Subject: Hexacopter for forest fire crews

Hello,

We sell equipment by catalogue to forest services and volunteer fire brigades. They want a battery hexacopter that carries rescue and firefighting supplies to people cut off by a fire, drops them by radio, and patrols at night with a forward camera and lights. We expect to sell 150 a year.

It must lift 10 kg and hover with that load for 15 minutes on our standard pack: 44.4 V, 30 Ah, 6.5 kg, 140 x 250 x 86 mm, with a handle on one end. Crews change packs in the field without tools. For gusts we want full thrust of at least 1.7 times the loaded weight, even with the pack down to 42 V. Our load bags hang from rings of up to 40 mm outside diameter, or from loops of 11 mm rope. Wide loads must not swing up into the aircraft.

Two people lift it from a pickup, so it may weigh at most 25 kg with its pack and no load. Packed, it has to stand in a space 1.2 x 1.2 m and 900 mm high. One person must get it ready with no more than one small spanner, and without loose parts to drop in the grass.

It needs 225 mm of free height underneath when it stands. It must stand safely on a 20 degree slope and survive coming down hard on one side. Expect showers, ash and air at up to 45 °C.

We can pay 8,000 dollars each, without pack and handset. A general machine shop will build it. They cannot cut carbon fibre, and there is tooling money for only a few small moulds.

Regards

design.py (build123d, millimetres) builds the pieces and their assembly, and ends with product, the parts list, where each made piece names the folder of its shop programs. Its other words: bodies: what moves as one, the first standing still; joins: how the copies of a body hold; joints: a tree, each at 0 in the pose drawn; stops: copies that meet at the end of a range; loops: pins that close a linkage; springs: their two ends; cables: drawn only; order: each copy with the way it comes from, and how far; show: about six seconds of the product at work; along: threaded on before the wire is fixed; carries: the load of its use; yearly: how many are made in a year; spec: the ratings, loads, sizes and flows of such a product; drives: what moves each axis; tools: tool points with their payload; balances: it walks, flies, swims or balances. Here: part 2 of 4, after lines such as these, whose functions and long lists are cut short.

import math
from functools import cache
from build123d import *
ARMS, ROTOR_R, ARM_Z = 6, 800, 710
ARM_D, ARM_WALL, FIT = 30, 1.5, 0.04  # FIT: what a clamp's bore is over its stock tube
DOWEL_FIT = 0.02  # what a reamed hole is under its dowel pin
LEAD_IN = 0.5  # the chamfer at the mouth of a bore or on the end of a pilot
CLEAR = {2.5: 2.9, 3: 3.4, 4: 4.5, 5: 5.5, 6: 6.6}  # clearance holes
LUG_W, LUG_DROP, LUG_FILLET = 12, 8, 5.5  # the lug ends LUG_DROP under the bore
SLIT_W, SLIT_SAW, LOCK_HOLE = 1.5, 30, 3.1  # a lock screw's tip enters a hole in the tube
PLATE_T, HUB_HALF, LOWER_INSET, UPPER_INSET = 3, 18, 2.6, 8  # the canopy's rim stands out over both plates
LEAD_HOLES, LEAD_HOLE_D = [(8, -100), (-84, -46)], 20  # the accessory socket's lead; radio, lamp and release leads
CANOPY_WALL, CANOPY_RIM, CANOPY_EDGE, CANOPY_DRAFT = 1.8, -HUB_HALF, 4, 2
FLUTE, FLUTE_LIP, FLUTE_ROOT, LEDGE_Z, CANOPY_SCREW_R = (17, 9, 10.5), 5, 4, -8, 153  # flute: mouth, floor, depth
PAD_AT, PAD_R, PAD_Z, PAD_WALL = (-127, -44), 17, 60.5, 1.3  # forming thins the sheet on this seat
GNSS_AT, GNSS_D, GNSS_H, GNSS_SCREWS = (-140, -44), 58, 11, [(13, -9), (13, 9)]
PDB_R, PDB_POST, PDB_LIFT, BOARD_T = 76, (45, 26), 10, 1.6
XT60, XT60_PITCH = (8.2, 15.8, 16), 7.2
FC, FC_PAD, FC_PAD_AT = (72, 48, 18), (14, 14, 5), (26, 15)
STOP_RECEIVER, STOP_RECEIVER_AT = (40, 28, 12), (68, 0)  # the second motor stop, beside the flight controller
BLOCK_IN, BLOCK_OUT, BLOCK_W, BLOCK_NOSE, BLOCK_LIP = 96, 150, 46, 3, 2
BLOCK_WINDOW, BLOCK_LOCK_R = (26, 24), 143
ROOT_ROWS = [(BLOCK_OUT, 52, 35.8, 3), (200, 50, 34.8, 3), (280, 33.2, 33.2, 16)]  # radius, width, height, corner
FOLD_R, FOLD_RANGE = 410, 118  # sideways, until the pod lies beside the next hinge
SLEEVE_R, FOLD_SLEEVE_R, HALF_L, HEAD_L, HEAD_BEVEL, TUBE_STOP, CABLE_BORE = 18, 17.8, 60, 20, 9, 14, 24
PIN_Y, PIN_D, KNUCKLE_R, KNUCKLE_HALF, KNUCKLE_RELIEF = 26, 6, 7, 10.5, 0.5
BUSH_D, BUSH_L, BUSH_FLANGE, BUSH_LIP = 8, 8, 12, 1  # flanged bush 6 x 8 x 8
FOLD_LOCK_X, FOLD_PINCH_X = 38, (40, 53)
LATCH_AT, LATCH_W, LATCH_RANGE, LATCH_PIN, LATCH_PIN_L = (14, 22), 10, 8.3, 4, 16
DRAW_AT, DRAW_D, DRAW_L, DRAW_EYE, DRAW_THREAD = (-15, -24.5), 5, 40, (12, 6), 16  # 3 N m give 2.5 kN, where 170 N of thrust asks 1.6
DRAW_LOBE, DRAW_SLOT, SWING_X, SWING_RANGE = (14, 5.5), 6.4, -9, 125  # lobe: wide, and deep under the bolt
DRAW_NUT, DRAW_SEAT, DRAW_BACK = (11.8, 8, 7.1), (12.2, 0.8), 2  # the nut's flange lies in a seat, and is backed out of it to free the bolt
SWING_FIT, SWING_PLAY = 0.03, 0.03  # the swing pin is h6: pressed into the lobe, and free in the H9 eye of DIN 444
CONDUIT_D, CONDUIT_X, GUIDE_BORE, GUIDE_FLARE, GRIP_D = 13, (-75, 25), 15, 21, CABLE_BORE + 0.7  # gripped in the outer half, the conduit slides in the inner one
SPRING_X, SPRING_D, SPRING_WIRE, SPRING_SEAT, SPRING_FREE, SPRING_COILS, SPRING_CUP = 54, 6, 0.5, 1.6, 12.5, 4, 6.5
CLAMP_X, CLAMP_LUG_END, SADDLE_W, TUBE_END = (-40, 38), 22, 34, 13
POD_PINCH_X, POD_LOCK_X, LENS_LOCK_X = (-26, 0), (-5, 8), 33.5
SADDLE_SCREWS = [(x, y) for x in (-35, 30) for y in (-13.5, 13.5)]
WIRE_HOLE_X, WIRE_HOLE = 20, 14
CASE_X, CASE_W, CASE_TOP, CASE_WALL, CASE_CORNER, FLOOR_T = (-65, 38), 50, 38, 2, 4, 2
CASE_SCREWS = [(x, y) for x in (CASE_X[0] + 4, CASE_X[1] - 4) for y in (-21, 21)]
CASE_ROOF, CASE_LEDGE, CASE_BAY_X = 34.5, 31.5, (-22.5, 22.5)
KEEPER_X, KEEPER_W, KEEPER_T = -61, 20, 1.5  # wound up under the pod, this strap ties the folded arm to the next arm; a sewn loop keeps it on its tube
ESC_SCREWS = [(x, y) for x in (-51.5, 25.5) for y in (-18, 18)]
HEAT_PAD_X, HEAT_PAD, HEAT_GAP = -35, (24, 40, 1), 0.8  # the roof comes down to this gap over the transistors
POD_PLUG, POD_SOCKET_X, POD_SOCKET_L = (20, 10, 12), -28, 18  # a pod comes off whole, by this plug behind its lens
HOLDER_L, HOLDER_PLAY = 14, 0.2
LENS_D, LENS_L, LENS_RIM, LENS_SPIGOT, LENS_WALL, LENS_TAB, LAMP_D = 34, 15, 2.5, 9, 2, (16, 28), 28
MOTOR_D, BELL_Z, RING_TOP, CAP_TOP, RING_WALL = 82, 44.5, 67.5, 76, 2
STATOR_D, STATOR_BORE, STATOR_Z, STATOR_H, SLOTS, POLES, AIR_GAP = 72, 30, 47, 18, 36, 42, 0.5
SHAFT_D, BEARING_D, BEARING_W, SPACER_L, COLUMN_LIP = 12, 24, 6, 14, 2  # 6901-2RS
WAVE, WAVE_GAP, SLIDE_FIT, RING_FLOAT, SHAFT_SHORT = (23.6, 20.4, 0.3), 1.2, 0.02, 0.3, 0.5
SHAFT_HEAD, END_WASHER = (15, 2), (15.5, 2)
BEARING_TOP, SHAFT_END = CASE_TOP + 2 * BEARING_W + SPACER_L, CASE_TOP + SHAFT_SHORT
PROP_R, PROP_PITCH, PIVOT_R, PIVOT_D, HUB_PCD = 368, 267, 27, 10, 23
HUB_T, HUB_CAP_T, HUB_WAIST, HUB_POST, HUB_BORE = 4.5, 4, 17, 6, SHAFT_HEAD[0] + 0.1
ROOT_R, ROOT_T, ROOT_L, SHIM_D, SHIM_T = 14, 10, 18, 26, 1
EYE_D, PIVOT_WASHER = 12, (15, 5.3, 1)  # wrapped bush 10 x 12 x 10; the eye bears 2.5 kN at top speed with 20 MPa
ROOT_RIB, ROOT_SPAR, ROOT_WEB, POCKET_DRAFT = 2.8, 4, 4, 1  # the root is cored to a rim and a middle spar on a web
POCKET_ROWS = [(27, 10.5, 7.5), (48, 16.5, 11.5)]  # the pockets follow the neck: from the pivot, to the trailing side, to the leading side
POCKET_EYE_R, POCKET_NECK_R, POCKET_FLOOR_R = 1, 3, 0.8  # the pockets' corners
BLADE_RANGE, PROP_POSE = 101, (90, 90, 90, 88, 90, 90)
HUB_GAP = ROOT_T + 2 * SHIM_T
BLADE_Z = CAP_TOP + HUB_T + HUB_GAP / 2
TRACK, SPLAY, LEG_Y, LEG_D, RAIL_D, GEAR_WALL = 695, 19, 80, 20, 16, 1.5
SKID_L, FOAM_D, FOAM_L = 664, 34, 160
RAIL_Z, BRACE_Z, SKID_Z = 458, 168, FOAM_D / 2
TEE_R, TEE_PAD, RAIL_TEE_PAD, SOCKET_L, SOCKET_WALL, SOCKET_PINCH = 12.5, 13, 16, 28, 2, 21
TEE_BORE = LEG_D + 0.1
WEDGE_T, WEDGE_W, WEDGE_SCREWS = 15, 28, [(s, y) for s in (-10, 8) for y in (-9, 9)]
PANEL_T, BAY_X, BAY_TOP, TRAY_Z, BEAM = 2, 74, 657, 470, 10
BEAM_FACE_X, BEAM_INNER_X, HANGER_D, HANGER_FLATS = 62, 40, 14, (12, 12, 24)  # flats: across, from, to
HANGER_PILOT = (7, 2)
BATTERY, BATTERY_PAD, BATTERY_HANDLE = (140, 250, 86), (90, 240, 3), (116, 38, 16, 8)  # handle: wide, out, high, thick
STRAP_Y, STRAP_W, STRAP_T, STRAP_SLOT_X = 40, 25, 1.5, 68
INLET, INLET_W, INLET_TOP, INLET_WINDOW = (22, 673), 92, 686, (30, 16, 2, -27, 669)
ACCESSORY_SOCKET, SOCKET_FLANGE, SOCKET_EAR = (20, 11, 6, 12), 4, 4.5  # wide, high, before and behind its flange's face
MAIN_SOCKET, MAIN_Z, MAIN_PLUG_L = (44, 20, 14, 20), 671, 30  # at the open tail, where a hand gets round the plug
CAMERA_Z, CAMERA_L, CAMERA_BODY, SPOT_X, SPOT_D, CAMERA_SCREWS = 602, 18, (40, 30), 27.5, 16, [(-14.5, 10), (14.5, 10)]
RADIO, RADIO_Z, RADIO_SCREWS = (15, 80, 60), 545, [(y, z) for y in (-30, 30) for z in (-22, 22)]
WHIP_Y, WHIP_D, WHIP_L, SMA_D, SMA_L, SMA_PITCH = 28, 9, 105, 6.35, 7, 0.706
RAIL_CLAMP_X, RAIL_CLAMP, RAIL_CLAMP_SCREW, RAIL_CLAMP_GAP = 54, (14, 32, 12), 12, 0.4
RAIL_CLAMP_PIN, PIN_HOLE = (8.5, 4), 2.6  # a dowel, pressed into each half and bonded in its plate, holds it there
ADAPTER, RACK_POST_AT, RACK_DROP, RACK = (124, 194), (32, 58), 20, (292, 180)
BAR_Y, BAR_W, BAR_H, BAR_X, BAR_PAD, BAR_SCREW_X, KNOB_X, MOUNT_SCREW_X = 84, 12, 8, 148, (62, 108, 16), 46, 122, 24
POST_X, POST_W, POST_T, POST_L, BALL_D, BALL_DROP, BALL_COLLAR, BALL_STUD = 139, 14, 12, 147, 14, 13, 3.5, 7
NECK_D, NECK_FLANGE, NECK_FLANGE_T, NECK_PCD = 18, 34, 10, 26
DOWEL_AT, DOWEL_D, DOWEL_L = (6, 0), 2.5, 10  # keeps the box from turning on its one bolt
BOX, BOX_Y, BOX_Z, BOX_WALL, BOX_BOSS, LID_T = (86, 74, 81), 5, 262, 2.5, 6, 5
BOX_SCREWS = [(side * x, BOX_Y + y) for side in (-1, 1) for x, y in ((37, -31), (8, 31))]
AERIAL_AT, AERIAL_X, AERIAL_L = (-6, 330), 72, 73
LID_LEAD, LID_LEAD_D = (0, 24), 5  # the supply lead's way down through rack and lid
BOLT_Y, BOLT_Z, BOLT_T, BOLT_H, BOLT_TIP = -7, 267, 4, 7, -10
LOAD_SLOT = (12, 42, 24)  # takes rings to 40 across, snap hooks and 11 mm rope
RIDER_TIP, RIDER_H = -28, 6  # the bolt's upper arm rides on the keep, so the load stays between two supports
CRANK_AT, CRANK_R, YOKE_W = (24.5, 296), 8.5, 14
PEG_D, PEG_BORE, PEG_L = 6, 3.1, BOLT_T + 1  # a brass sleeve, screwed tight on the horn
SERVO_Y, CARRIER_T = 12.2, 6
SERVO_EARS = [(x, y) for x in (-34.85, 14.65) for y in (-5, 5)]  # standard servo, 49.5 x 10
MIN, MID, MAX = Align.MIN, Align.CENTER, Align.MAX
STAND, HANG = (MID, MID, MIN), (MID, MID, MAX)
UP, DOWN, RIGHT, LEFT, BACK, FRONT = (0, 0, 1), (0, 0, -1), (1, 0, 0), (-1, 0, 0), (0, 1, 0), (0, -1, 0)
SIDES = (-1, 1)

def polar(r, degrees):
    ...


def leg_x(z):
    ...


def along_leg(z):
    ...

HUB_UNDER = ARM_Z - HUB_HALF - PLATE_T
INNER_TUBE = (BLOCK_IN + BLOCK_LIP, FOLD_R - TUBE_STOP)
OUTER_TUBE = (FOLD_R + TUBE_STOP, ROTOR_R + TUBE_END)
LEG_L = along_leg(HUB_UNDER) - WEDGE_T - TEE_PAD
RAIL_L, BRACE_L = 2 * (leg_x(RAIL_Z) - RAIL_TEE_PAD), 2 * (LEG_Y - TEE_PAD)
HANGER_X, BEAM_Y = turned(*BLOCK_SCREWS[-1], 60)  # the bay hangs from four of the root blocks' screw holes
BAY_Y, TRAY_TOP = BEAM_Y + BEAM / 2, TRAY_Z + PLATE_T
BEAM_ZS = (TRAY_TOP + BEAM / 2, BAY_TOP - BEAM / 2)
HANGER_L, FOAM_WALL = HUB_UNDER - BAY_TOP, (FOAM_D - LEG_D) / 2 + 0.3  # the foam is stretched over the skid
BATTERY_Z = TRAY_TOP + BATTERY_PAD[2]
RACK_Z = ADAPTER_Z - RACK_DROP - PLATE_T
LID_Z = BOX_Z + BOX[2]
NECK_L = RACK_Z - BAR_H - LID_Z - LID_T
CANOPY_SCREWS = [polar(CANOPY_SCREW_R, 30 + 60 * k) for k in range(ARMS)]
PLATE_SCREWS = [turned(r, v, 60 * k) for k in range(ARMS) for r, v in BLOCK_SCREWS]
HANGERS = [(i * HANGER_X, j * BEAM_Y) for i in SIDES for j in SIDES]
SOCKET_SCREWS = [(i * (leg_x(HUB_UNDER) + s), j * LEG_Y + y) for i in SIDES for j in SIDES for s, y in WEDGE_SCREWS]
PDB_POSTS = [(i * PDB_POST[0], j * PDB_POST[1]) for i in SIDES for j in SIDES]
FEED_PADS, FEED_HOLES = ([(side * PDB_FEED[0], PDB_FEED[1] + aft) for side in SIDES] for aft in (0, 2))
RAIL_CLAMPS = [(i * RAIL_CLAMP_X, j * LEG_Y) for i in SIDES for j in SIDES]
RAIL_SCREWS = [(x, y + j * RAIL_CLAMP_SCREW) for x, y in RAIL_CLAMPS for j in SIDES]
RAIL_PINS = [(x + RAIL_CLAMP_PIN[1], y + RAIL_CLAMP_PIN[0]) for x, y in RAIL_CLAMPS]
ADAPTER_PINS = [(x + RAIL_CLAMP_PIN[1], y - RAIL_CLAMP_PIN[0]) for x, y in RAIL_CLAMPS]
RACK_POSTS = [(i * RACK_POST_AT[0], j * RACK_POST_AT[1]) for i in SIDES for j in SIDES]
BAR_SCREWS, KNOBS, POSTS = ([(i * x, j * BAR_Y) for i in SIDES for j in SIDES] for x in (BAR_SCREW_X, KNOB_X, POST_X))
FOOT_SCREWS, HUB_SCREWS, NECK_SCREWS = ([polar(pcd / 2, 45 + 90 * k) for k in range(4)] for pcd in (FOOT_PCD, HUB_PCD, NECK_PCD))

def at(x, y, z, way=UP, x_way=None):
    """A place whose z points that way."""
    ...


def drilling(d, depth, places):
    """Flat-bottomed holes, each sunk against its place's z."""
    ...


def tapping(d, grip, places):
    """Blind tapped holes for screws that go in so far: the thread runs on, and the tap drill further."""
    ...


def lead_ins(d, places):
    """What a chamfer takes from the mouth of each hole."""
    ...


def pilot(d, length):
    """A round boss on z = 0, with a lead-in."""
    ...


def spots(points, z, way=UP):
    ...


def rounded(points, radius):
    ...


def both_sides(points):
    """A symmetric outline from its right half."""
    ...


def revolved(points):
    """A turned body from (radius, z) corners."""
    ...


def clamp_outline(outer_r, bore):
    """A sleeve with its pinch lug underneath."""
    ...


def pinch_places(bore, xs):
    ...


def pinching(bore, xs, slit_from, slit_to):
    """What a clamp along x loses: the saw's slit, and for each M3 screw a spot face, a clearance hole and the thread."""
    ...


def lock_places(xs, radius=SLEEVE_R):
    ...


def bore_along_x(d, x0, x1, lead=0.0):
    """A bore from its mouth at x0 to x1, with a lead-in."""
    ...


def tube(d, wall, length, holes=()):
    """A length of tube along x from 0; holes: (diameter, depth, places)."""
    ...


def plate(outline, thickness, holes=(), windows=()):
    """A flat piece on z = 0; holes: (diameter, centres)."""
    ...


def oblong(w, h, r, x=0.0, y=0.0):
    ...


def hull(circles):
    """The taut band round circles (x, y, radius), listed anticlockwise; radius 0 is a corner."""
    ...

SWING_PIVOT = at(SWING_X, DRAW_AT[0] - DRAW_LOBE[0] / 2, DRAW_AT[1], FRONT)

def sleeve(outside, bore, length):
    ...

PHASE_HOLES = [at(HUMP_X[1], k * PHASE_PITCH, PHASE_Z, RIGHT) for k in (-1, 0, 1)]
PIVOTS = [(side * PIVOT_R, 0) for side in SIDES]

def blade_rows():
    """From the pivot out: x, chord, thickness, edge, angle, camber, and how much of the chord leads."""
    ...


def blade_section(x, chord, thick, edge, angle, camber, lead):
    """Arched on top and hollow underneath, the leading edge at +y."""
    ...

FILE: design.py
@cache
def blade_body(web=None):
    """The blade before it is cored, or a web of even thickness along its middle."""
    with BuildPart() as body:
        extrude(hull([(0, 0, ROOT_R), (ROOT_L, -ROOT_R, 0), (ROOT_L, ROOT_R, 0)]), (web or ROOT_T) / 2, both=True)
        add(Solid.make_loft([blade_section(x, chord, web or thick, web or edge, *rest) for x, chord, thick, edge, *rest in blade_rows()]))
    return body.part


@cache
def make_blade_ccw():
    trailing, leading = [(x, -y, 0) for x, y, _ in POCKET_ROWS], [(x, y, 0) for x, _, y in POCKET_ROWS]
    with BuildSketch() as plan:
        add(hull([(0, 0, ROOT_R - ROOT_RIB), *trailing, *leading[::-1]]))
        Circle(EYE_D / 2 + ROOT_RIB, mode=Mode.SUBTRACT)
        Rectangle(ROOT_R, ROOT_RIB, align=(Align.MAX, Align.CENTER), mode=Mode.SUBTRACT)
        Rectangle(PROP_R, ROOT_SPAR, align=(Align.MIN, Align.CENTER), mode=Mode.SUBTRACT)
        fillet(plan.vertices().filter_by(lambda v: abs(v.Y) < ROOT_SPAR and v.X < ROOT_L), POCKET_EYE_R)
        fillet(plan.vertices().filter_by(lambda v: v.X > ROOT_L), POCKET_NECK_R)
    with BuildPart() as blade:
        add(blade_body())
        Hole(EYE_D / 2)
        for face in plan.faces():
            upper = Solid.extrude_taper(Pos(0, 0, 0.6 * ROOT_T) * face, (0, 0, -1.2 * ROOT_T), POCKET_DRAFT)
            for side, core in zip(SIDES, (upper.mirror(Plane.XY), upper)):
                pocket = (core - blade_body(ROOT_WEB)).solids().sort_by(Axis.Z, reverse=side < 0)[-1]
                floor = min(pocket.faces(), key=lambda f: side * f.normal_at().Z)
                add(pocket.fillet(POCKET_FLOOR_R, floor.edges()), mode=Mode.SUBTRACT)
    return blade.part


def make_blade_cw():
    with BuildPart() as blade:
        add(make_blade_ccw())
        mirror(about=Plane.XZ, mode=Mode.REPLACE)
    return blade.part


# ======== Landing gear

def socket(bore, x):
    """A slit socket for a tube, standing on a face at x."""
    with BuildPart() as piece:
        extrude(Plane.YZ.offset(x) * clamp_outline(bore / 2 + SOCKET_WALL, bore), SOCKET_L)
        add(bore_along_x(bore + FIT, x + SOCKET_L, x, 0.4), mode=Mode.SUBTRACT)
        add(pinching(bore, [x + SOCKET_PINCH], x + SLIT_SAW / 2, x + 2 * SOCKET_L), mode=Mode.SUBTRACT)
    return piece.part


TEE_BOLT = at(0, TEE_R, 0, BACK)


def tee(bore, pad, lean=0):
    """A socket along x on a block that is bolted round a leg or skid; that tube runs along z, leaning toward the socket."""
    through = Plane(origin=(0, 0, 0), x_dir=(math.cos(math.radians(lean)), 0, -math.sin(math.radians(lean))), z_dir=(math.sin(math.radians(lean)), 0, math.cos(math.radians(lean))))
    low, high = -bore / 2 - LUG_DROP - 0.5, bore / 2 + SOCKET_WALL + 0.5
    with BuildPart() as piece:
        extrude(through * hull([(0, 0, TEE_R), (40, -TEE_R, 0), (40, TEE_R, 0)]), 40, both=True)
        with Locations((pad, 0, low)):
            Box(60, 4 * TEE_R, high - low, align=(MAX, MID, MIN), mode=Mode.INTERSECT)
        add(drilling(TEE_BORE, 80, [Location(through.offset(40))]), mode=Mode.SUBTRACT)
        if not lean:  # a leaning eye leads the tube in by its slanted mouth
            add(lead_ins(TEE_BORE, [at(0, 0, high), at(0, 0, low, DOWN)]), mode=Mode.SUBTRACT)
        add(drilling(CLEAR[3], 2 * TEE_R, [TEE_BOLT]), mode=Mode.SUBTRACT)
        add(socket(bore, pad))
    return piece.part


def make_skid_tee():
    return tee(LEG_D, TEE_PAD)


def make_brace_tee():
    return tee(RAIL_D, TEE_PAD)


def make_rail_tee():
    return tee(RAIL_D, RAIL_TEE_PAD, SPLAY)


WEDGE_FACE = at(-WEDGE_T, 0, 0, (-math.cos(math.radians(SPLAY)), 0, math.sin(math.radians(SPLAY))), (math.sin(math.radians(SPLAY)), 0, math.cos(math.radians(SPLAY))))


def make_leg_socket():
    slope, low, high = math.tan(math.radians(SPLAY)), -LEG_D / 2 - LUG_DROP - 0.5, LEG_D / 2 + SOCKET_WALL + 0.5
    with BuildPart() as piece:
        with BuildSketch(Plane.XZ):
            Polygon((0, low), (0, high), (high * slope - WEDGE_T, high), (low * slope - WEDGE_T, low), align=None)
        extrude(amount=WEDGE_W / 2, both=True)
        add(tapping(4, 7, [WEDGE_FACE * Pos(s, y) for s, y in WEDGE_SCREWS]), mode=Mode.SUBTRACT)
        add(socket(LEG_D, 0))
    return piece.part


LEG_BOLTS = [at(along_leg(BRACE_Z) - TEE_PAD, 0, LEG_D / 2), at(along_leg(RAIL_Z) - TEE_PAD, LEG_D / 2, 0, BACK)]
SKID_BOLTS = [at(SKID_L / 2 + side * LEG_Y, 0, LEG_D / 2) for side in SIDES]


def make_leg():
    """From the skid up; its y is fore and aft."""
    return tube(LEG_D, GEAR_WALL, LEG_L, [(CLEAR[3], LEG_D, LEG_BOLTS)])


def make_skid():
    return tube(LEG_D, GEAR_WALL, SKID_L, [(CLEAR[3], LEG_D, SKID_BOLTS)])


def make_rail():
    return tube(RAIL_D, GEAR_WALL, RAIL_L)


def make_brace():
    return tube(RAIL_D, GEAR_WALL, BRACE_L)


def make_skid_sleeve():
    return tube(FOAM_D, FOAM_WALL, FOAM_L)


# ======== Battery bay; panels are drawn in their own plane, y up from the floor

def stud_profile(length, z=0.0):
    """An M4 stud on a shoulder at z, from its tip to the thread's relief."""
    return [(1.5, z + length), (2, z + length - 0.5), (2, z + 1.6), (1.45, z + 1.6), (1.45, z)]


def hanger_profile():
    """From the pilot that stands in the beam up to the hub."""
    r, (pilot_d, long) = HANGER_D / 2, HANGER_PILOT
    return [(pilot_d / 2 - 0.05 - LEAD_IN, -long), (pilot_d / 2 - 0.05, LEAD_IN - long), (pilot_d / 2 - 0.05, 0), (r - 0.5, 0), (r, 0.5), (r, HANGER_L)]


def make_bay_hanger():
    profile, (across, low, high) = hanger_profile(), HANGER_FLATS
    with BuildPart() as hanger:
        add(revolved([(CLEAR[4] / 2, profile[0][1]), *profile, (CLEAR[4] / 2, HANGER_L)]))
        with Locations(*[(0, side * (across / 2 + 2), low) for side in SIDES]):  # flats to grip it by
            Box(HANGER_D, 4, high - low, align=STAND, mode=Mode.SUBTRACT)
    return hanger.part


BEAM_BOLTS = spots([(side * HANGER_X, 0) for side in SIDES], BEAM / 2)
BEAM_FACES = [at(side * x, BEAM / 2, 0, BACK) for side in SIDES for x in (BEAM_FACE_X, BEAM_INNER_X)]
BEAM_ENDS = [at(side * BAY_X, 0, 0, (side, 0, 0)) for side in SIDES]


def make_bay_beam():
    with BuildPart() as beam:
        Box(2 * BAY_X, BEAM, BEAM)
        r, deep = HANGER_PILOT[0] / 2, HANGER_PILOT[1] + 0.5  # the pilot's seat ends in the drill's point
        seat = revolved([(0, 0), (r, 0), (r, -deep), (0, -deep - r * math.tan(math.radians(20)))])
        add(drilling(CLEAR[4], BEAM, BEAM_BOLTS) + [place * seat for place in BEAM_BOLTS], mode=Mode.SUBTRACT)
        add(drilling(3, BEAM, BEAM_FACES) + tapping(3, 6, BEAM_ENDS), mode=Mode.SUBTRACT)
    return beam.part


SPOTS = [(side * SPOT_X, 0) for side in SIDES]
FRONT_SCREWS = [(side * BEAM_FACE_X, z) for side in SIDES for z in BEAM_ZS]
SIDE_SCREWS = [(side * BEAM_Y, z) for side in SIDES for z in BEAM_ZS]


def make_front_panel():
    x = BAY_X + PANEL_T
    outline = rounded(both_sides([(x, TRAY_Z), (x, 538), (x + 3, 544), (x + 3, 586), (x, 592), (x, BAY_TOP)]), 3)
    windows = [rounded(both_sides([(16, 621), (57, 634), (57, 641)]), 2.5), rounded(both_sides([(24, 493), (50, 499), (0, 514)]), 2.5),
               oblong(92, 6, 2.5, 0, 579), oblong(16, 8, 2, 0, 540)]
    for side in SIDES:
        windows += [rounded([(side * u, z) for u, z in corners], 2.5) for corners in ([(39, 602), (68, 602), (68, 626), (39, 613)], [(23, 521), (57, 505), (57, 536)])]
        windows += [oblong(21, 4, 1.8, side * 22.5, BEAM_ZS[1] - 1), oblong(22, 6, 2.5, side * 32, 552)]
    return plate(outline, PANEL_T, [(CLEAR[3], FRONT_SCREWS + [(u, CAMERA_Z + z) for u, z in CAMERA_SCREWS + SPOTS]), (8, [(0, CAMERA_Z)])], windows)


def make_side_panel():
    outline = oblong(2 * BAY_Y, BAY_TOP - TRAY_TOP, 3, 0, (BAY_TOP + TRAY_TOP) / 2)
    windows = [oblong(104, 52, 10, side * 62, 614) for side in SIDES] + [oblong(60, 76, 10, side * 84, 534) for side in SIDES]
    return plate(outline, PANEL_T, [(CLEAR[3], SIDE_SCREWS + [(y, RADIO_Z + z) for y, z in RADIO_SCREWS])], windows)


def make_tray():
    slots = [oblong(5, STRAP_W + 4, 2, i * (STRAP_SLOT_X + 2.5), j * STRAP_Y) for i in SIDES for j in SIDES]
    slots += [oblong(14, 70, 6, x, y) for x in (-30, 0, 30) for y in (-82, 0, 82)]
    return plate(oblong(2 * (BAY_X + PANEL_T), 2 * BAY_Y, 3), PLATE_T, [(CLEAR[3], RAIL_SCREWS), (CLEAR[4], HANGERS), (PIN_HOLE, RAIL_PINS)], slots)


def make_battery_pad():
    return plate(oblong(*BATTERY_PAD[:2], 8), BATTERY_PAD[2])


INLET_SCREWS = [(side * BEAM_INNER_X, BEAM_ZS[1]) for side in SIDES]


def socket_ears(size, x=0, y=0):
    return [(x + side * (size[0] / 2 + SOCKET_EAR), y) for side in SIDES]


def socket_plate(size, centre, windows=()):
    """Stands on an upper beam, and carries a panel socket above it."""
    low = BAY_TOP - BEAM
    opening = oblong(size[0] + 0.5, size[1] + 0.5, 2, *centre)
    return plate(oblong(INLET_W, INLET_TOP - low, 3, 0, (low + INLET_TOP) / 2), PANEL_T, [(CLEAR[3], INLET_SCREWS + socket_ears(size, *centre))], [opening, *windows])


def make_inlet_plate():
    return socket_plate(ACCESSORY_SOCKET, INLET, [oblong(*INLET_WINDOW)])


def make_tail_plate():
    return socket_plate(MAIN_SOCKET, (0, MAIN_Z))


def make_camera_housing():
    """Its back on z = 0, looking along z."""
    w, h = CAMERA_BODY
    with BuildPart() as housing:
        with BuildSketch():
            add(rounded(both_sides([(w / 2, 1 - h / 2), (w / 2 + 8, 4), (w / 2 - 2, h / 2 + 2)]), 3))
            with Locations(*SPOTS):
                Circle(SPOT_D / 2 + 2.5)
        extrude(amount=CAMERA_L)
        add(drilling(SPOT_D + 0.3, 12, spots(SPOTS, CAMERA_L)), mode=Mode.SUBTRACT)
        Box(19.4, 19.4, CAMERA_L - 3, align=STAND, mode=Mode.SUBTRACT)  # a 19 mm camera
        Box(2 * SPOT_X + 6, 6, CAMERA_L - 12, align=STAND, mode=Mode.SUBTRACT)  # the lamps' leads
        Hole(6.2)
        add(drilling(4, 7, spots(CAMERA_SCREWS, 0, DOWN)), mode=Mode.SUBTRACT)
    return housing.part


# ======== Rack and release

RAIL_CLAMP_HOLES = [at(side * RAIL_CLAMP_SCREW, RAIL_CLAMP[2], 0, BACK) for side in SIDES]
RAIL_CLAMP_DOWEL = at(RAIL_CLAMP_PIN[0], RAIL_CLAMP[2], RAIL_CLAMP_PIN[1], BACK)


def make_rail_clamp():
    """One half: the rail runs along z, the flat back is at +y."""
    thick, wide, high = RAIL_CLAMP
    with BuildPart() as half:
        with BuildSketch():
            with Locations((0, RAIL_CLAMP_GAP)):
                Rectangle(wide, high - RAIL_CLAMP_GAP, align=(MID, MIN))
            Circle(RAIL_D / 2, mode=Mode.SUBTRACT)
        extrude(amount=thick / 2, both=True)
        add(drilling(CLEAR[3], high, RAIL_CLAMP_HOLES) + drilling(DOWEL_D - DOWEL_FIT, DOWEL_L - PLATE_T + 1, [RAIL_CLAMP_DOWEL]), mode=Mode.SUBTRACT)
    return half.part


def make_adapter_plate():
    return plate(oblong(*ADAPTER, 5), PLATE_T, [(CLEAR[3], RAIL_SCREWS), (CLEAR[4], RACK_POSTS), (PIN_HOLE, ADAPTER_PINS)], [oblong(70, 84, 14)])


def make_rack_plate():
    return plate(oblong(*RACK, 5), PLATE_T, [(CLEAR[4], RACK_POSTS + BAR_SCREWS + KNOBS), (CLEAR[6], POSTS), (14, [(0, 0)]), (8, [LID_LEAD])])


BAR_TAPS = [at(side * x, 0, 0, BACK) for side in SIDES for x in (BAR_SCREW_X, KNOB_X)]
BAR_HOLES = spots([(side * MOUNT_SCREW_X, -BAR_H / 2) for side in SIDES], BAR_W / 2)
MOUNT_TAPS = [at(i * MOUNT_SCREW_X, j * (BAR_Y - BAR_W / 2), BAR_H / 2, (0, j, 0)) for i in SIDES for j in SIDES]
BAR_POST_HOLES = [at(side * POST_X, 0, 0, BACK) for side in SIDES]
POST_HEAD, POST_FOOT = at(0, -BAR_H, 0, BACK), at(0, -POST_L, 0, FRONT)


def make_rack_bar():
    """In its own plane, its top on y = 0."""
    near, far, deep = BAR_PAD
    outline = both_sides([(14, -18), (MOUNT_SCREW_X + 9, -BAR_H), (near - 5, -BAR_H), (near + 1, -deep), (far - 1, -deep), (far + 5, -BAR_H), (BAR_X, -BAR_H), (BAR_X, 0)])
    with BuildPart() as bar:
        with BuildSketch() as side_view:
            Polygon(*outline, align=None)
            fillet([v for v in side_view.vertices() if abs(v.X) < BAR_X], 5.5)
        extrude(amount=BAR_W / 2, both=True)
        add(drilling(4, BAR_H, BAR_TAPS) + drilling(CLEAR[6], BAR_H, BAR_POST_HOLES) + drilling(CLEAR[3], BAR_W, BAR_HOLES), mode=Mode.SUBTRACT)
    return bar.part


def make_mount_beam():
    end, wide = BAR_Y - BAR_W / 2, MOUNT_SCREW_X + 4
    with BuildPart() as beam:
        with BuildSketch() as plan:
            Polygon(*both_sides([(wide, -end), (wide, 14 - end), (13, 46 - end), (13, end - 46), (wide, end - 14), (wide, end)]), align=None)
            fillet([v for v in plan.vertices() if abs(v.Y) < end - 1], 8)
        extrude(amount=BAR_H)
        Hole(CLEAR[6] / 2)
        with Locations(LID_LEAD):
            Hole(LID_LEAD_D / 2)
        add(tapping(3, 8, MOUNT_TAPS) + drilling(DOWEL_D + 0.1, DOWEL_L / 2 + 1, spots([DOWEL_AT], 0, DOWN)), mode=Mode.SUBTRACT)
    return beam.part


def make_steady_post():
    """In its own plane, the rack plate's underside on y = 0; one screw draws it up under the rack bar's end."""
    head, w = BAR_X - POST_X, POST_W / 2
    with BuildPart() as post:
        with BuildSketch():
            Polygon(*both_sides([(w, -POST_L), (w, -16), (head, -BAR_H)]), align=None)
        extrude(amount=POST_T / 2, both=True)
        add(tapping(6, 9, [POST_HEAD]) + tapping(4, 7, [POST_FOOT]), mode=Mode.SUBTRACT)
    return post.part


def make_ball_end():
    """Its collar's face on z = 0, the stud up, the ball under it."""
    with BuildPart() as end:
        add(revolved([(0, BALL_STUD), *stud_profile(BALL_STUD), (BALL_COLLAR, 0), (BALL_COLLAR, -BALL_DROP), (0, -BALL_DROP)]))
        with Locations((0, 0, -BALL_DROP)):
            Sphere(BALL_D / 2)
    return end.part

def neck_profile():
    r = NECK_D / 2
    return [(r - 0.5, NECK_L), (r, NECK_L - 0.5), (r, NECK_FLANGE_T), (NECK_FLANGE / 2 - 0.5, NECK_FLANGE_T), (NECK_FLANGE / 2, NECK_FLANGE_T - 0.5), (NECK_FLANGE / 2, 0)]


def make_neck():
    with BuildPart() as neck:
        add(revolved([(0, NECK_L), *neck_profile(), (0, 0)]))
        add(tapping(6, 12, spots([(0, 0)], NECK_L)) + drilling(CLEAR[3], NECK_FLANGE_T, spots(NECK_SCREWS, NECK_FLANGE_T)), mode=Mode.SUBTRACT)
        add(drilling(DOWEL_D - DOWEL_FIT, DOWEL_L / 2 + 2, spots([DOWEL_AT], NECK_L)), mode=Mode.SUBTRACT)
    return neck.part


def make_release_lid():
    return plate(oblong(*BOX[:2], 4, 0, BOX_Y), LID_T, [(CLEAR[4], BOX_SCREWS), (3, NECK_SCREWS), (LID_LEAD_D, [LID_LEAD])])


YOKE_X = CRANK_AT[0] - CRANK_R
BOLT_END = YOKE_X + YOKE_W / 2
KEEP_X, KEEP_TOP = (-14, 12), BOX_Z + LOAD_SLOT[2] + 3
RIDER_Z = KEEP_TOP + 0.1


def make_release_box():
    (w, deep, high), floor, inner = BOX, BOX_Z + 3, BOX[0] / 2 - BOX_WALL
    with BuildPart() as box:
        extrude(Plane.XY.offset(BOX_Z) * oblong(w, deep, 4, 0, BOX_Y), high)
        face = Plane(origin=(0, BOX_Y - deep / 2, BOX_Z + high / 2), x_dir=RIGHT, z_dir=FRONT)
        loft([face * oblong(w - 8.5, high - 1, 2), face.offset(BOX_BOSS) * oblong(w - 32, high - 20, 2, 0, -6)])
        loft([face.offset(-BOX_WALL) * oblong(w - 24, high - 12, 2), face.offset(BOX_BOSS - BOX_WALL) * oblong(w - 36, high - 26, 2, 0, -6)], mode=Mode.SUBTRACT)
        with BuildSketch(Plane.XY.offset(floor)):
            add(oblong(w - 2 * BOX_WALL, deep - 2 * BOX_WALL, 1.5, 0, BOX_Y))
            with Locations(*[(side * inner, y) for side in SIDES for y in (SERVO_Y - 1.2, SERVO_Y + CARRIER_T + 1.2)]):  # ribs that guide the carrier
                Rectangle(5, 2, mode=Mode.SUBTRACT)
        extrude(amount=high, mode=Mode.SUBTRACT)
        with Locations(*[(x + math.copysign(0.5, x), y + math.copysign(0.5, y), LID_Z) for x, y in BOX_SCREWS]):
            Box(9, 9, 10, align=HANG)
        with Locations((KEEP_X[0], BOLT_Y, floor)):  # the keep, and the bolt's bed
            Box(KEEP_X[1] - KEEP_X[0], LOAD_SLOT[1] + 6, KEEP_TOP - floor, align=(MIN, MID, MIN))
            Box(inner + 1 - KEEP_X[0], BOLT_T + 7, BOLT_Z + BOLT_H - floor, align=(MIN, MID, MIN))
        with Locations((0, BOLT_Y, BOX_Z)):
            Box(*LOAD_SLOT, align=STAND, mode=Mode.SUBTRACT)
        with Locations((BOLT_TIP - 0.1, BOLT_Y, BOLT_Z)):
            Box(-BOLT_TIP, BOLT_T + 0.5, BOLT_H + 0.4, align=(MIN, MID, MIN), mode=Mode.SUBTRACT)
        with Locations((LOAD_SLOT[0] / 2, BOLT_Y, BOLT_Z)):
            Box(BOLT_END + 2 * CRANK_R + 0.1 - LOAD_SLOT[0] / 2, BOLT_T + 0.5, 30, align=(MIN, MID, MIN), mode=Mode.SUBTRACT)
        add(drilling(5, 8, spots(BOX_SCREWS, LID_Z)) + drilling(6.6, BOX_WALL, [at(-w / 2, *AERIAL_AT, LEFT)]), mode=Mode.SUBTRACT)
    return box.part


def make_lock_bolt():
    """In its own plane: a finger across the load slot, an arm over the keep, and a fork in which the crank's peg slides."""
    top, gap, left = CRANK_AT[1] + CRANK_R + 3, PEG_D / 2 + 0.1, YOKE_X - YOKE_W / 2
    with BuildPart() as bolt:
        with BuildSketch():
            rider = [(left, RIDER_Z + RIDER_H), (RIDER_TIP, RIDER_Z + RIDER_H), (RIDER_TIP, RIDER_Z), (left, RIDER_Z)]
            add(rounded([(BOLT_TIP, BOLT_Z), (BOLT_END, BOLT_Z), (BOLT_END, top), (left, top), *rider, (left, BOLT_Z + BOLT_H), (BOLT_TIP, BOLT_Z + BOLT_H)], 1.5))
            with Locations((YOKE_X, top)):
                SlotOverall(2 * (top - CRANK_AT[1] + gap + 1), 2 * gap, rotation=90, mode=Mode.SUBTRACT)
        extrude(amount=BOLT_T / 2, both=True)
    return bolt.part


def make_crank_peg():
    return sleeve(PEG_D, PEG_BORE, PEG_L)


SERVO = at(CRANK_AT[0], SERVO_Y, CRANK_AT[1], FRONT, DOWN)


def make_servo_carrier():
    inner, floor = BOX[0] / 2 - BOX_WALL - 0.2, BOX_Z + 3
    with BuildPart() as carrier:
        with Locations((0, SERVO_Y, floor)):
            Box(2 * inner, CARRIER_T, LID_Z - floor, align=(MID, MIN, MIN))
        with Locations((sum(KEEP_X) / 2, SERVO_Y, floor)):  # it stands astride the keep
            Box(KEEP_X[1] - KEEP_X[0] + 0.6, CARRIER_T, KEEP_TOP + 0.3 - floor, align=(MID, MIN, MIN), mode=Mode.SUBTRACT)
        with Locations((-2, SERVO_Y, RIDER_Z + RIDER_H + 0.4)):  # an arm keeps the bolt in its bed, and carries no load
            Box(12, SERVO_Y - BOLT_Y + 4, 6, align=(MID, MAX, MIN))
        with Locations(SERVO * Pos(-10.1, 0, -CARRIER_T / 2)):
            Box(41, 20.5, CARRIER_T, mode=Mode.SUBTRACT)
        extrude(Plane.XZ.offset(-SERVO_Y) * oblong(40, 30, 8, -11, 320), -CARRIER_T, mode=Mode.SUBTRACT)
        add(drilling(4, CARRIER_T, [SERVO * Pos(x, y) for x, y in SERVO_EARS]), mode=Mode.SUBTRACT)
    return carrier.part


# ======== Bought parts

def key_socket(d, z):
    key = {2.5: 1.5, 3: 2, 4: 2.5, 5: 3, 6: 4}[d]
    with BuildPart() as recess:
        with BuildSketch(Plane.XY.offset(z)):
            RegularPolygon(key / 2, 6, major_radius=False)
        extrude(amount=-0.35 * d)
    return recess.part


@cache
def screw(kind, d, length):
    """ISO 4762 cap, ISO 7380 button or ISO 10642 countersunk screw."""
    r = d / 2
    cap = {3: 2.75, 4: 3.5, 5: 4.25, 6: 5}.get(d)
    head = {"ISO4762": [(cap, 0), (cap, d)],
            "ISO7380": [(0.95 * d, 0), (0.95 * d, 0.1 * d), (0.75 * d, 0.38 * d), (0.45 * d, 0.55 * d)], "ISO10642": [(1.12 * d, 0)]}[kind]
    neck = -0.62 * d if kind == "ISO10642" else 0
    with BuildPart() as piece:
        add(revolved([(0, -length), (r, -length), (r, neck), *head, (0, head[-1][1])]))
        add(key_socket(d, head[-1][1]), mode=Mode.SUBTRACT)
    return piece.part


def hexagon(flats, length, bore):
    with BuildPart() as piece:
        with BuildSketch():
            RegularPolygon(flats / 2, 6, major_radius=False)
            Circle(bore / 2, mode=Mode.SUBTRACT)
        extrude(amount=length)
    return piece.part


def lock_nut(d):
    flats, body, high = {3: (5.5, 2.4, 4), 4: (7, 3.2, 5)}[d]
    with BuildPart() as nut:
        add(hexagon(flats, body, d))
        add(sleeve(flats - 0.5, d, high))
    return nut.part


def insert(d, length):
    return revolved([(d / 2, 0), (d / 2 + 0.5, 0), (d / 2 + 0.5, -length), (d / 2, -length)])


def make_e_clip():
    with BuildPart() as clip:
        add(sleeve(11, 5, 0.7))
        Box(8, 4.2, 0.7, align=(MIN, MID, MIN), mode=Mode.SUBTRACT)
    return clip.part


def make_hinge_bush():
    r, low = BUSH_D / 2, BUSH_LIP - BUSH_L
    return revolved([(PIN_D / 2, low), (r - 0.2, low), (r, low + 0.6), (r, 0), (BUSH_FLANGE / 2, 0), (BUSH_FLANGE / 2, BUSH_LIP), (PIN_D / 2, BUSH_LIP)])


def grommet(hole, bore, length):
    """A rubber sleeve that hangs in a hole by its rim, which lies on z = 0."""
    return revolved([(bore / 2, -length), (hole / 2, -length), (hole / 2, 0), (hole / 2 + 0.8, 0), (hole / 2 + 0.8, 1), (bore / 2, 1)])


def make_plate_grommet():
    """For a 20 mm hole in a 3 mm panel, whose face lies on z = 0."""
    bore, flange, lip = 15, 25, 2
    with BuildPart() as ring:
        with Locations((0, 0, lip / 2), (0, 0, -PLATE_T - lip / 2)):
            Cylinder(flange / 2, lip)
        fillet(ring.edges().filter_by(GeomType.CIRCLE), 0.4 * lip)
        Cylinder(LEAD_HOLE_D / 2, PLATE_T, align=HANG)
        Hole(bore / 2)
    return ring.part


def dowel(d, length):
    """ISO 8734, its lead-in on z = 0."""
    return revolved([(0, 0), (0.46 * d, 0), (d / 2, 0.16 * d), (d / 2, length), (0, length)])


def make_swing_bolt():
    """DIN 444, the eye's centre on the origin, its bore along x and its shank along z."""
    with BuildPart() as bolt:
        Cylinder(DRAW_EYE[0] / 2, DRAW_EYE[1], rotation=(0, 90, 0))
        add(pilot(DRAW_D, DRAW_L))
        Cylinder((DRAW_D + SWING_PLAY) / 2, DRAW_EYE[0], rotation=(0, 90, 0), mode=Mode.SUBTRACT)
    return bolt.part


def make_draw_nut():
    flange, flats, high = DRAW_NUT
    with BuildPart() as nut:
        add(sleeve(flange, DRAW_D, 1))
        add(hexagon(flats, DRAW_D, DRAW_D))
        add(sleeve(flats - 0.5, DRAW_D, high))
    return nut.part


def lead_guide(bore, outside=CABLE_BORE):
    """A bush in the fold's cable way: its rim lies on z = 0, and its mouth flares toward the joint."""
    r, long, mouth = outside / 2, TUBE_STOP - 1, GUIDE_FLARE / 2
    with BuildPart() as guide:
        with BuildSketch(Plane.XZ):
            with BuildLine():
                Polyline((mouth, -long), (r, -long), (r, 0), (r + 0.8, 0), (r + 0.8, 1), (bore / 2, 1), (bore / 2, -2))
                TangentArc((bore / 2, -2), (mouth, -long), tangent=(0, -1))
            make_face()
        revolve(axis=Axis.Z)
    return guide.part


def make_wave_washer():
    """Three waves, a little higher than the gap that they press in."""
    outside, bore, thick = WAVE
    rise = (WAVE_GAP + 0.3 - thick) / 2
    rims = [Edge.make_spline([Vector(*polar(d / 2, 15 * n), (WAVE_GAP - thick) / 2 + rise * math.cos(math.radians(45 * n))) for n in range(24)], periodic=True) for d in (bore, outside)]
    with BuildPart() as washer:
        add(Solid.extrude(Face.make_surface_from_curves(*rims), (0, 0, thick)))
    return washer.part


def make_skid_plug():
    r, ribs = LEG_D / 2 - GEAR_WALL, (2, 5, 8)
    return revolved([(0, 3), (9, 3), (10, 2), (10, 0), (r - 1.2, 0), *[(r - step, -z - dz) for z in ribs for step, dz in ((1.2, 0), (-0.03, 0), (-0.03, 1), (1.2, 1))], (r - 1.2, -11), (r - 2.4, -11), (r - 2.4, 0), (0, 0)])


def make_thumb_screw():
    return revolved([(0, -10), (2, -10), (2, 0), (4, 0), (4, 6), (8, 6), (8, 9), (7.5, 9.5), (0, 9.5)])


def block(size, corner=1.0):
    with BuildPart() as piece:
        extrude(oblong(size[0], size[1], corner), size[2])
    return piece.part


def make_battery():
    wide, out, high, thick = BATTERY_HANDLE
    with BuildPart() as battery:
        Box(*BATTERY, align=STAND)
        fillet(battery.edges(), 5)
        with BuildSketch(Plane.XY.offset(BATTERY[2] - high - 14)):  # a handle on the end that it is drawn out by
            add(oblong(wide, 2 * out, 14, 0, BATTERY[1] / 2))
            add(oblong(wide - 2 * thick, 2 * (out - thick), 6, 0, BATTERY[1] / 2), mode=Mode.SUBTRACT)
        extrude(amount=high)
    return battery.part


def make_strap():
    """Round the battery and under the tray, in its own plane."""
    low, high = TRAY_Z, BATTERY_Z + BATTERY[2]
    with BuildPart() as strap:
        with BuildSketch():
            add(oblong(BATTERY[0] + 2 * STRAP_T, high - low + 2 * STRAP_T, 2, 0, (low + high) / 2))
            add(oblong(BATTERY[0], high - low, 0.5, 0, (low + high) / 2), mode=Mode.SUBTRACT)
        extrude(amount=STRAP_W / 2, both=True)
    return strap.part


def make_flight_controller():
    with BuildPart() as unit:
        add(block(FC, 5))
        chamfer(unit.edges().group_by(Axis.Z)[-1], 2)
        with Locations(*[(x, side * FC[1] / 2, 8) for x in (-24, -8, 8, 24) for side in SIDES]):  # its sockets
            Box(11, 8, 5, mode=Mode.SUBTRACT)
    return unit.part


def make_gnss():
    r = GNSS_D / 2
    with BuildPart() as puck:
        add(revolved([(0, 0), (r - 3, 0), (r, 3), (r, 6), (r - 2, GNSS_H - 2), (r - 7, GNSS_H), (0, GNSS_H)]))
        add(drilling(3, 6, spots(GNSS_SCREWS, 0, DOWN)), mode=Mode.SUBTRACT)
    return puck.part


WHIPS = [at(side * WHIP_Y, RADIO[2] / 2, RADIO[0] / 2 - 1, BACK) for side in SIDES]


def make_radio():
    """Its back on z = 0."""
    thick, w, h = RADIO
    with BuildPart() as radio:
        add(block((w, h, thick), 4))
        with Locations(*[(x, 0, thick) for x in range(-28, 29, 8)]):
            Box(3, h, 5, mode=Mode.SUBTRACT)
        add(drilling(3, 6, spots(RADIO_SCREWS, 0, DOWN)), mode=Mode.SUBTRACT)
        with Locations(*WHIPS):
            Cylinder(SMA_D / 2, SMA_L - 0.5, align=STAND)
    return radio.part


def make_radio_aerial():
    r = WHIP_D / 2
    return revolved([(SMA_D / 2, 0), (r, 0), (r, 22), (r - 0.7, 24), (r - 1.5, WHIP_L - 1), (r - 2.5, WHIP_L), (0, WHIP_L), (0, SMA_L), (SMA_D / 2, SMA_L)])


def panel_socket(size):
    """Its flange's face on z = 0, the mouth at +z, the sleeved solder cups through the plate."""
    w, h, before, behind = size
    with BuildPart() as inlet:
        add(block((w + 2 * SOCKET_EAR + 7, h + 3, SOCKET_FLANGE), 3))
        extrude(Plane.XY.offset(-behind) * oblong(w, h, 2), before + behind)
        extrude(Plane.XY.offset(before) * oblong(w - 3.5, h - 3.5, 1), -10, mode=Mode.SUBTRACT)
        add(drilling(3, SOCKET_FLANGE, spots(socket_ears(size), SOCKET_FLANGE)), mode=Mode.SUBTRACT)
    return inlet.part


def cable_plug(w, h, long):
    """Its shoulder on z = 0, its nose in the socket."""
    with BuildPart() as plug:
        add(block((w, h, long), 2))
        extrude(oblong(w - 3.48, h - 3.48, 1), -10)
    return plug.part


def make_pod_socket():
    w, h, _ = POD_PLUG
    with BuildPart() as piece:
        add(block((w, h, POD_SOCKET_L), 2))
        extrude(Plane.XY.offset(POD_SOCKET_L) * oblong(w - 3.5, h - 3.5, 1), -10, mode=Mode.SUBTRACT)
    return piece.part


def make_arm_socket():
    with BuildPart() as piece:
        add(block(XT60, 1))
        extrude(Plane.XY.offset(XT60[2]) * oblong(XT60[0] - 2, XT60[1] - 2, 0.5), -7, mode=Mode.SUBTRACT)
    return piece.part


def make_arm_plug():
    with BuildPart() as piece:
        add(block((*XT60[:2], 8), 1))
        extrude(oblong(XT60[0] - 1.98, XT60[1] - 1.98, 0.5), -7)
    return piece.part


def make_camera():
    with BuildPart() as camera:
        add(block((19, 19, CAMERA_L - 3), 2))
        add(revolved([(0, 0), (6, 0), (6, CAMERA_L + 1), (4.5, CAMERA_L + 1), (4, CAMERA_L), (0, CAMERA_L + 0.8)]))
    return camera.part


def make_spot_lamp():
    return revolved([(0, 0), (SPOT_D / 2, 0), (SPOT_D / 2, 12.5), (SPOT_D / 2 - 2.5, 14), (0, 15)])


def make_receiver():
    """Its face on z = 0, the aerial's socket up through the wall."""
    with BuildPart() as receiver:
        Box(20, 18, 14, align=HANG)
        Cylinder(SMA_D / 2, 9, align=STAND)
    return receiver.part


def make_aerial():
    reach = AERIAL_X - BOX[0] / 2
    with BuildPart() as aerial:
        add(revolved([(SMA_D / 2, 0), (4.5, 0), (4.5, 8), (2.5, 9), (2.5, reach), (0, reach), (0, SMA_L), (SMA_D / 2, SMA_L)]))
        with Locations(at(0, 0, reach, RIGHT)):
            with Locations((0, 0, -3)):
                Cone(3, 2.2, AERIAL_L + 3, align=STAND)
    return aerial.part


def make_servo_case():
    with BuildPart() as case:
        extrude(Plane.XY.offset(-26.7) * oblong(40.4, 20, 1, -10.1), 36.7)
        extrude(oblong(54.5, 20, 1.6, -10.1), 2.5)
        Cylinder(6.5, 11.6, align=STAND)
        add(drilling(4.4, 2.5, spots(SERVO_EARS, 2.5)) + drilling(6.3, 2, spots([(0, 0)], 11.6)), mode=Mode.SUBTRACT)
    return case.part


def make_servo_output():
    """The splined shaft with its aluminium horn."""
    with BuildPart() as output:
        add(revolved([(0, 9.6), (2.95, 9.6), (2.95, 12.1), (4.2, 12.1), (4.2, 16.6), (0, 16.6)]))
        extrude(Plane.XY.offset(12.6) * hull([(0, 0, 4.2), (0, -CRANK_R, 3.2)]), 4)
        add(drilling(3, 4, spots([(0, -CRANK_R)], 16.6)), mode=Mode.SUBTRACT)
    return output.part


# ======== Where the copies stand

ARM = [Rot(0, 0, 360 / ARMS * k) * Pos(0, 0, ARM_Z) for k in range(ARMS)]
FOLD = [arm * Pos(FOLD_R, 0, 0) for arm in ARM]
POD = [arm * Pos(ROTOR_R, 0, 0) for arm in ARM]
PROP = [pod * Rot(0, 0, pose) for pod, pose in zip(POD, PROP_POSE)]
HUB, UPRIGHT = Pos(0, 0, ARM_Z), Location(Plane.XZ)
CORNERS = [(i, j) for i in SIDES for j in SIDES]
YELLOW = 5


def each(frames, *places):
    return [frame * place for frame in frames for place in places]


def lift(z):
    return Pos(0, 0, z)


def up_leg(i):
    out, up = polar(1, SPLAY)[::-1]
    return Vector(-i * out, 0, up)


def off_leg(i):
    out, up = polar(1, SPLAY)
    return Vector(i * out, 0, up)


def on_leg(i, j, distance, way, x_way):
    return at(*(Vector(i * TRACK / 2, j * LEG_Y, SKID_Z) + up_leg(i) * distance), way, x_way)


SKID_TEES = [on_leg(i, j, 0, (0, j, 0), up_leg(i)) for i, j in CORNERS]
BRACE_TEES = [on_leg(i, j, along_leg(BRACE_Z), up_leg(i), (0, -j, 0)) for i, j in CORNERS]
RAIL_TEES = [on_leg(i, j, along_leg(RAIL_Z), UP, (-i, 0, 0)) for i, j in CORNERS]
LEG_SOCKETS = [on_leg(i, j, TEE_PAD + LEG_L, off_leg(i), -up_leg(i)) for i, j in CORNERS]
TEE_SIDES = [i * j for i, j in CORNERS] * 2 + [-i * j for i, j in CORNERS]  # the bolts' heads face outward
TEES = list(zip(SKID_TEES + BRACE_TEES + RAIL_TEES, TEE_SIDES))
FRONT_FACE = at(0, -BAY_Y, 0, FRONT, RIGHT)
INLET_FACE = at(0, BEAM - BAY_Y + PANEL_T, 0, FRONT, RIGHT)
SIDE_FACES = [at(i * BAY_X, 0, 0, (i, 0, 0), (0, i, 0)) for i in SIDES]
CAMERA = FRONT_FACE * Pos(0, CAMERA_Z, PANEL_T)
TAIL_FACE = at(0, BAY_Y, 0, BACK, LEFT)
INLET_MOUTH, MAIN_MOUTH = INLET_FACE * Pos(*INLET, PANEL_T), TAIL_FACE * Pos(0, MAIN_Z, PANEL_T)
RADIO_BACK = SIDE_FACES[0] * Pos(0, RADIO_Z, PANEL_T)
CLAMP_HALVES = [at(x, y, RAIL_Z, RIGHT, way) for way in (BACK, FRONT) for x, y in RAIL_CLAMPS]
LENSES = each(POD, at(CLAMP_X[1], 0, 0, RIGHT, BACK))
BLADES = [[prop * Rot(0, 0, turn) * Pos(PIVOT_R, 0, BLADE_Z) for turn in (0, 180)] for prop in PROP]
BEARINGS = each(POD, lift(BEARING_TOP - BEARING_W), lift(CASE_TOP))
PDB_Z, HUB_TOP, HUB_CAP_Z = PDB_LIFT - HUB_HALF, HUB_HALF + PLATE_T, CAP_TOP + HUB_T + HUB_GAP
SOCKET_Z = PDB_Z + BOARD_T + XT60[0] / 2
BAR_FRAMES = [Pos(0, j * BAR_Y, RACK_Z) * UPRIGHT for j in SIDES]
UNDER_HUB = [p for p in PLATE_SCREWS if all(math.dist(p, h) > 1 for h in HANGERS)]

PLACES = {
    # hub
    "Lower plate": [lift(HUB_UNDER)],
    "Plate grommet": spots(LEAD_HOLES, HUB_UNDER + PLATE_T),
    "Feed grommet": spots(FEED_HOLES, HUB_UNDER + PLATE_T),
    "Upper plate": [HUB * lift(HUB_HALF)],
    "Lower plate screw": spots(UNDER_HUB, HUB_UNDER, DOWN),
    "Upper plate screw": spots(PLATE_SCREWS, ARM_Z + HUB_TOP),
    "Hub standoff": spots(CANOPY_SCREWS + PDB_POSTS, ARM_Z - HUB_HALF),
    "Standoff screw": spots(CANOPY_SCREWS + PDB_POSTS, HUB_UNDER, DOWN),
    "Power board": [HUB * lift(PDB_Z)],
    "Power board screw": spots(PDB_POSTS, ARM_Z + PDB_Z + BOARD_T),
    "Arm socket": each(ARM, at(PDB_R - XT60[2], 0, SOCKET_Z, RIGHT, UP)),
    "Arm plug": each(ARM, at(PDB_R, 0, SOCKET_Z, RIGHT, UP)),
    "Damper pad": spots([(i * FC_PAD_AT[0], j * FC_PAD_AT[1]) for i, j in CORNERS], ARM_Z + HUB_TOP),
    "Flight controller": [HUB * lift(HUB_TOP + FC_PAD[2])],
    "Stop receiver": [HUB * Pos(*STOP_RECEIVER_AT, HUB_TOP)],
    "Canopy": [HUB],
    "Canopy screw": spots(CANOPY_SCREWS, ARM_Z + LEDGE_Z + CANOPY_WALL),
    "Satellite receiver": [HUB * Pos(*GNSS_AT, PAD_Z)],
    "Receiver screw": each([HUB * Pos(*GNSS_AT)], *spots(GNSS_SCREWS, PAD_Z - PAD_WALL, DOWN)),
    # arms
    "Root block": ARM,
    "Root lock screw": each(ARM, lock_places([BLOCK_LOCK_R], BLOCK_W / 2)[0]),
    "Inner tube": each(ARM, Pos(INNER_TUBE[0], 0, 0)),
    "Root sleeve": ARM,
    "Collar": each(ARM, at(ROOT_ROWS[-1][0], 0, 0, RIGHT)),
    "Inner hinge": FOLD,
    "Lead guide": each(FOLD, at(-TUBE_STOP, 0, 0, LEFT)),
    "Swing bolt": each(FOLD, at(SWING_X, *DRAW_AT, RIGHT, BACK)),
    "Swing pin": each(FOLD, SWING_PIVOT * lift(-DRAW_LOBE[0])),
    "Draw nut": each(FOLD, at(HEAD_L - DRAW_SEAT[1], *DRAW_AT, RIGHT)),
    "Inner pinch screw": each(FOLD, *pinch_places(ARM_D, [-x for x in FOLD_PINCH_X])),
    "Inner lock screw": each(FOLD, *lock_places([-FOLD_LOCK_X], FOLD_SLEEVE_R)),
    "Hinge pin": each(FOLD, Pos(0, PIN_Y, SLEEVE_R)),
    "Hinge clip": each(FOLD, at(0, PIN_Y, -SLEEVE_R - 0.82, UP, FRONT)),
    "Outer hinge": FOLD,
    "Lead grip": each(FOLD, at(TUBE_STOP, 0, 0, RIGHT)),
    "Hinge bush": each(FOLD, at(0, PIN_Y, KNUCKLE_HALF), at(0, PIN_Y, -KNUCKLE_HALF, DOWN)),
    "Outer pinch screw": each(FOLD, *pinch_places(ARM_D, FOLD_PINCH_X)),
    "Outer lock screw": each(FOLD, *lock_places([FOLD_LOCK_X], FOLD_SLEEVE_R)),
    "Latch": each(FOLD, UPRIGHT),
    "Latch pin": each(FOLD, at(LATCH_AT[0], LATCH_PIN_L / 2, LATCH_AT[1], FRONT)),
    "Latch spring": each(FOLD, Pos(SPRING_X, 0, SLEEVE_R - SPRING_SEAT)),
    "Outer tube": each(ARM, Pos(OUTER_TUBE[0], 0, 0)),
    "Keeper strap": each(POD, at(KEEPER_X, 0, 0, RIGHT)),
    # pods
    "Pod clamp": POD,
    "Pod pinch screw": each(POD, *pinch_places(ARM_D, POD_PINCH_X)),
    "Pod lock screw": each(POD, *lock_places([*POD_LOCK_X, LENS_LOCK_X])),
    "Pod floor": each(POD, lift(SLEEVE_R)),
    "Saddle screw": each(POD, *spots(SADDLE_SCREWS, SLEEVE_R + FLOOR_T)),
    "Floor grommet": each(POD, Pos(WIRE_HOLE_X, 0, SLEEVE_R + FLOOR_T)),
    "Pod case": POD,
    "Phase grommet": each(POD, *PHASE_HOLES),
    "Case screw": each(POD, *spots(CASE_SCREWS, SLEEVE_R, DOWN)),
    "Speed controller": each(POD, at(0, 0, CASE_LEDGE, DOWN, RIGHT)),
    "Controller screw": each(POD, *spots(ESC_SCREWS, CASE_LEDGE - BOARD_T, DOWN)),
    "Heat pad": each(POD, Pos(HEAT_PAD_X, 0, CASE_LEDGE)),
    "Socket holder": each(POD, at(POD_SOCKET_X + HOLDER_L, 0, 0, LEFT, BACK)),
    "Pod socket": each(POD, at(POD_SOCKET_X, 0, 0, RIGHT, BACK)),
    "Pod plug": each(POD, at(POD_SOCKET_X + POD_SOCKET_L, 0, 0, RIGHT, BACK)),
    "Lens": LENSES[:YELLOW],
    "Yellow lens": LENSES[YELLOW:],
    "Lamp board": each(LENSES, lift(-LENS_SPIGOT - BOARD_T)),
    # motors
    "Motor base": POD,
    "Motor screw": each(POD, *spots(FOOT_SCREWS, CASE_ROOF, DOWN)),
    "Stator core": each(POD, lift(STATOR_Z)),
    "Stator winding": each(POD, lift(STATOR_Z)),
    "Bearing outer ring": BEARINGS,
    "Bearing inner ring": BEARINGS,
    "Bearing spacer": each(POD, lift(CASE_TOP + BEARING_W + WAVE_GAP)),
    "Wave washer": each(POD, lift(CASE_TOP + BEARING_W)),
    "Inner spacer": each(POD, lift(CASE_TOP + BEARING_W)),
    "Motor shaft": POD,
    "End washer": each(POD, lift(CASE_TOP - END_WASHER[1])),
    "End screw": each(POD, at(0, 0, CASE_TOP - END_WASHER[1], DOWN)),
    "Rotor cap": PROP,
    "Flux ring": each(POD, lift(BELL_Z)),
    "Magnet ring": each(POD, lift(STATOR_Z)),
    # propellers: those of arms 1, 3 and 5 turn anticlockwise
    "Propeller hub": each(PROP, lift(CAP_TOP)),
    "Hub cap": each(PROP, lift(HUB_CAP_Z)),
    "Hub screw": each(PROP, *spots(HUB_SCREWS, HUB_CAP_Z + HUB_CAP_T)),
    "Pivot washer": each(PROP, *spots(PIVOTS, HUB_CAP_Z + HUB_CAP_T)),
    "Pivot screw": each(PROP, *spots(PIVOTS, HUB_CAP_Z + HUB_CAP_T + PIVOT_WASHER[2])),
    "Blade washer": each(PROP, *spots(PIVOTS, CAP_TOP + HUB_T), *spots(PIVOTS, HUB_CAP_Z - SHIM_T)),
    "Blade CCW": [blade for pair in BLADES[0::2] for blade in pair],
    "Blade CW": [blade for pair in BLADES[1::2] for blade in pair],
    "Blade bush": [blade * lift(-ROOT_T / 2) for pair in BLADES for blade in pair],
    # landing gear
    "Leg": [on_leg(i, j, TEE_PAD, off_leg(i), up_leg(i)) for i, j in CORNERS],
    "Skid": [at(i * TRACK / 2, -SKID_L / 2, SKID_Z, off_leg(i), BACK) for i in SIDES],
    "Skid sleeve": [at(i * TRACK / 2, j * (SKID_L / 2 + 1), SKID_Z, UP, (0, -j, 0)) for i, j in CORNERS],
    "Skid plug": [at(i * TRACK / 2, j * SKID_L / 2, SKID_Z, (0, j, 0)) for i, j in CORNERS],
    "Brace": [at(i * leg_x(BRACE_Z), -BRACE_L / 2, BRACE_Z, UP, BACK) for i in SIDES],
    "Rail": [Pos(-RAIL_L / 2, j * LEG_Y, RAIL_Z) for j in SIDES],
    "Skid tee": SKID_TEES,
    "Brace tee": BRACE_TEES,
    "Rail tee": RAIL_TEES,
    "Leg socket": LEG_SOCKETS,
    "Gear pinch screw": [place for tees, bore, pad in ((SKID_TEES, LEG_D, TEE_PAD), (BRACE_TEES, RAIL_D, TEE_PAD), (RAIL_TEES, RAIL_D, RAIL_TEE_PAD), (LEG_SOCKETS, LEG_D, 0))
                         for place in each(tees, *pinch_places(bore, [pad + SOCKET_PINCH]))],
    "Tee bolt": [frame * at(0, side * TEE_R, 0, (0, side, 0)) for frame, side in TEES],
    "Tee nut": [frame * at(0, -side * TEE_R, 0, (0, -side, 0)) for frame, side in TEES],
    "Socket screw": spots(SOCKET_SCREWS, HUB_UNDER + PLATE_T),
    # battery bay
    "Bay hanger": spots(HANGERS, BAY_TOP),
    "Bay beam": [at(0, j * BEAM_Y, z, way, RIGHT) for z, way in zip(BEAM_ZS, (DOWN, UP)) for j in SIDES],

    "Beam screw": spots(HANGERS, TRAY_TOP + BEAM),
    "Hanger screw": spots(HANGERS, BAY_TOP - BEAM, DOWN),
    "Beam nut": spots(HANGERS, TRAY_Z, DOWN),
    "Tray": [lift(TRAY_Z)],
    "Front panel": [FRONT_FACE],
    "Side panel": SIDE_FACES,
    "Panel screw": each([FRONT_FACE], *spots(FRONT_SCREWS, PANEL_T)) + each(SIDE_FACES, *spots(SIDE_SCREWS, PANEL_T)),
    "Inlet plate": [INLET_FACE],
    "Tail plate": [TAIL_FACE],
    "Socket plate screw": each([INLET_FACE], *spots(INLET_SCREWS, 0, DOWN)) + each([TAIL_FACE], *spots(INLET_SCREWS, PANEL_T)),
    "Accessory socket": [INLET_MOUTH],
    "Battery socket": [MAIN_MOUTH],
    "Flange screw": [place for mouth, size in ((INLET_MOUTH, ACCESSORY_SOCKET), (MAIN_MOUTH, MAIN_SOCKET)) for place in each([mouth], *spots(socket_ears(size), -PANEL_T, DOWN))],
    "Battery plug": [MAIN_MOUTH * lift(MAIN_SOCKET[2])],
    "Battery pad": [lift(TRAY_TOP)],
    "Battery": [lift(BATTERY_Z)],
    "Battery strap": [Pos(0, j * STRAP_Y, 0) * UPRIGHT for j in SIDES],
    "Camera housing": [CAMERA],
    "Camera": [CAMERA],
    "Spot lamp": each([CAMERA], *spots(SPOTS, CAMERA_L - 12)),
    "Camera insert": each([CAMERA], *spots(CAMERA_SCREWS, 0, DOWN)),
    "Camera screw": each([CAMERA], *spots(CAMERA_SCREWS, -PANEL_T, DOWN)),
    "Data radio": [RADIO_BACK],
    "Radio aerial": each([RADIO_BACK], *WHIPS),
    "Radio screw": each([SIDE_FACES[0] * Pos(0, RADIO_Z)], *spots(RADIO_SCREWS, 0, DOWN)),
    # rack
    "Rail clamp": CLAMP_HALVES,
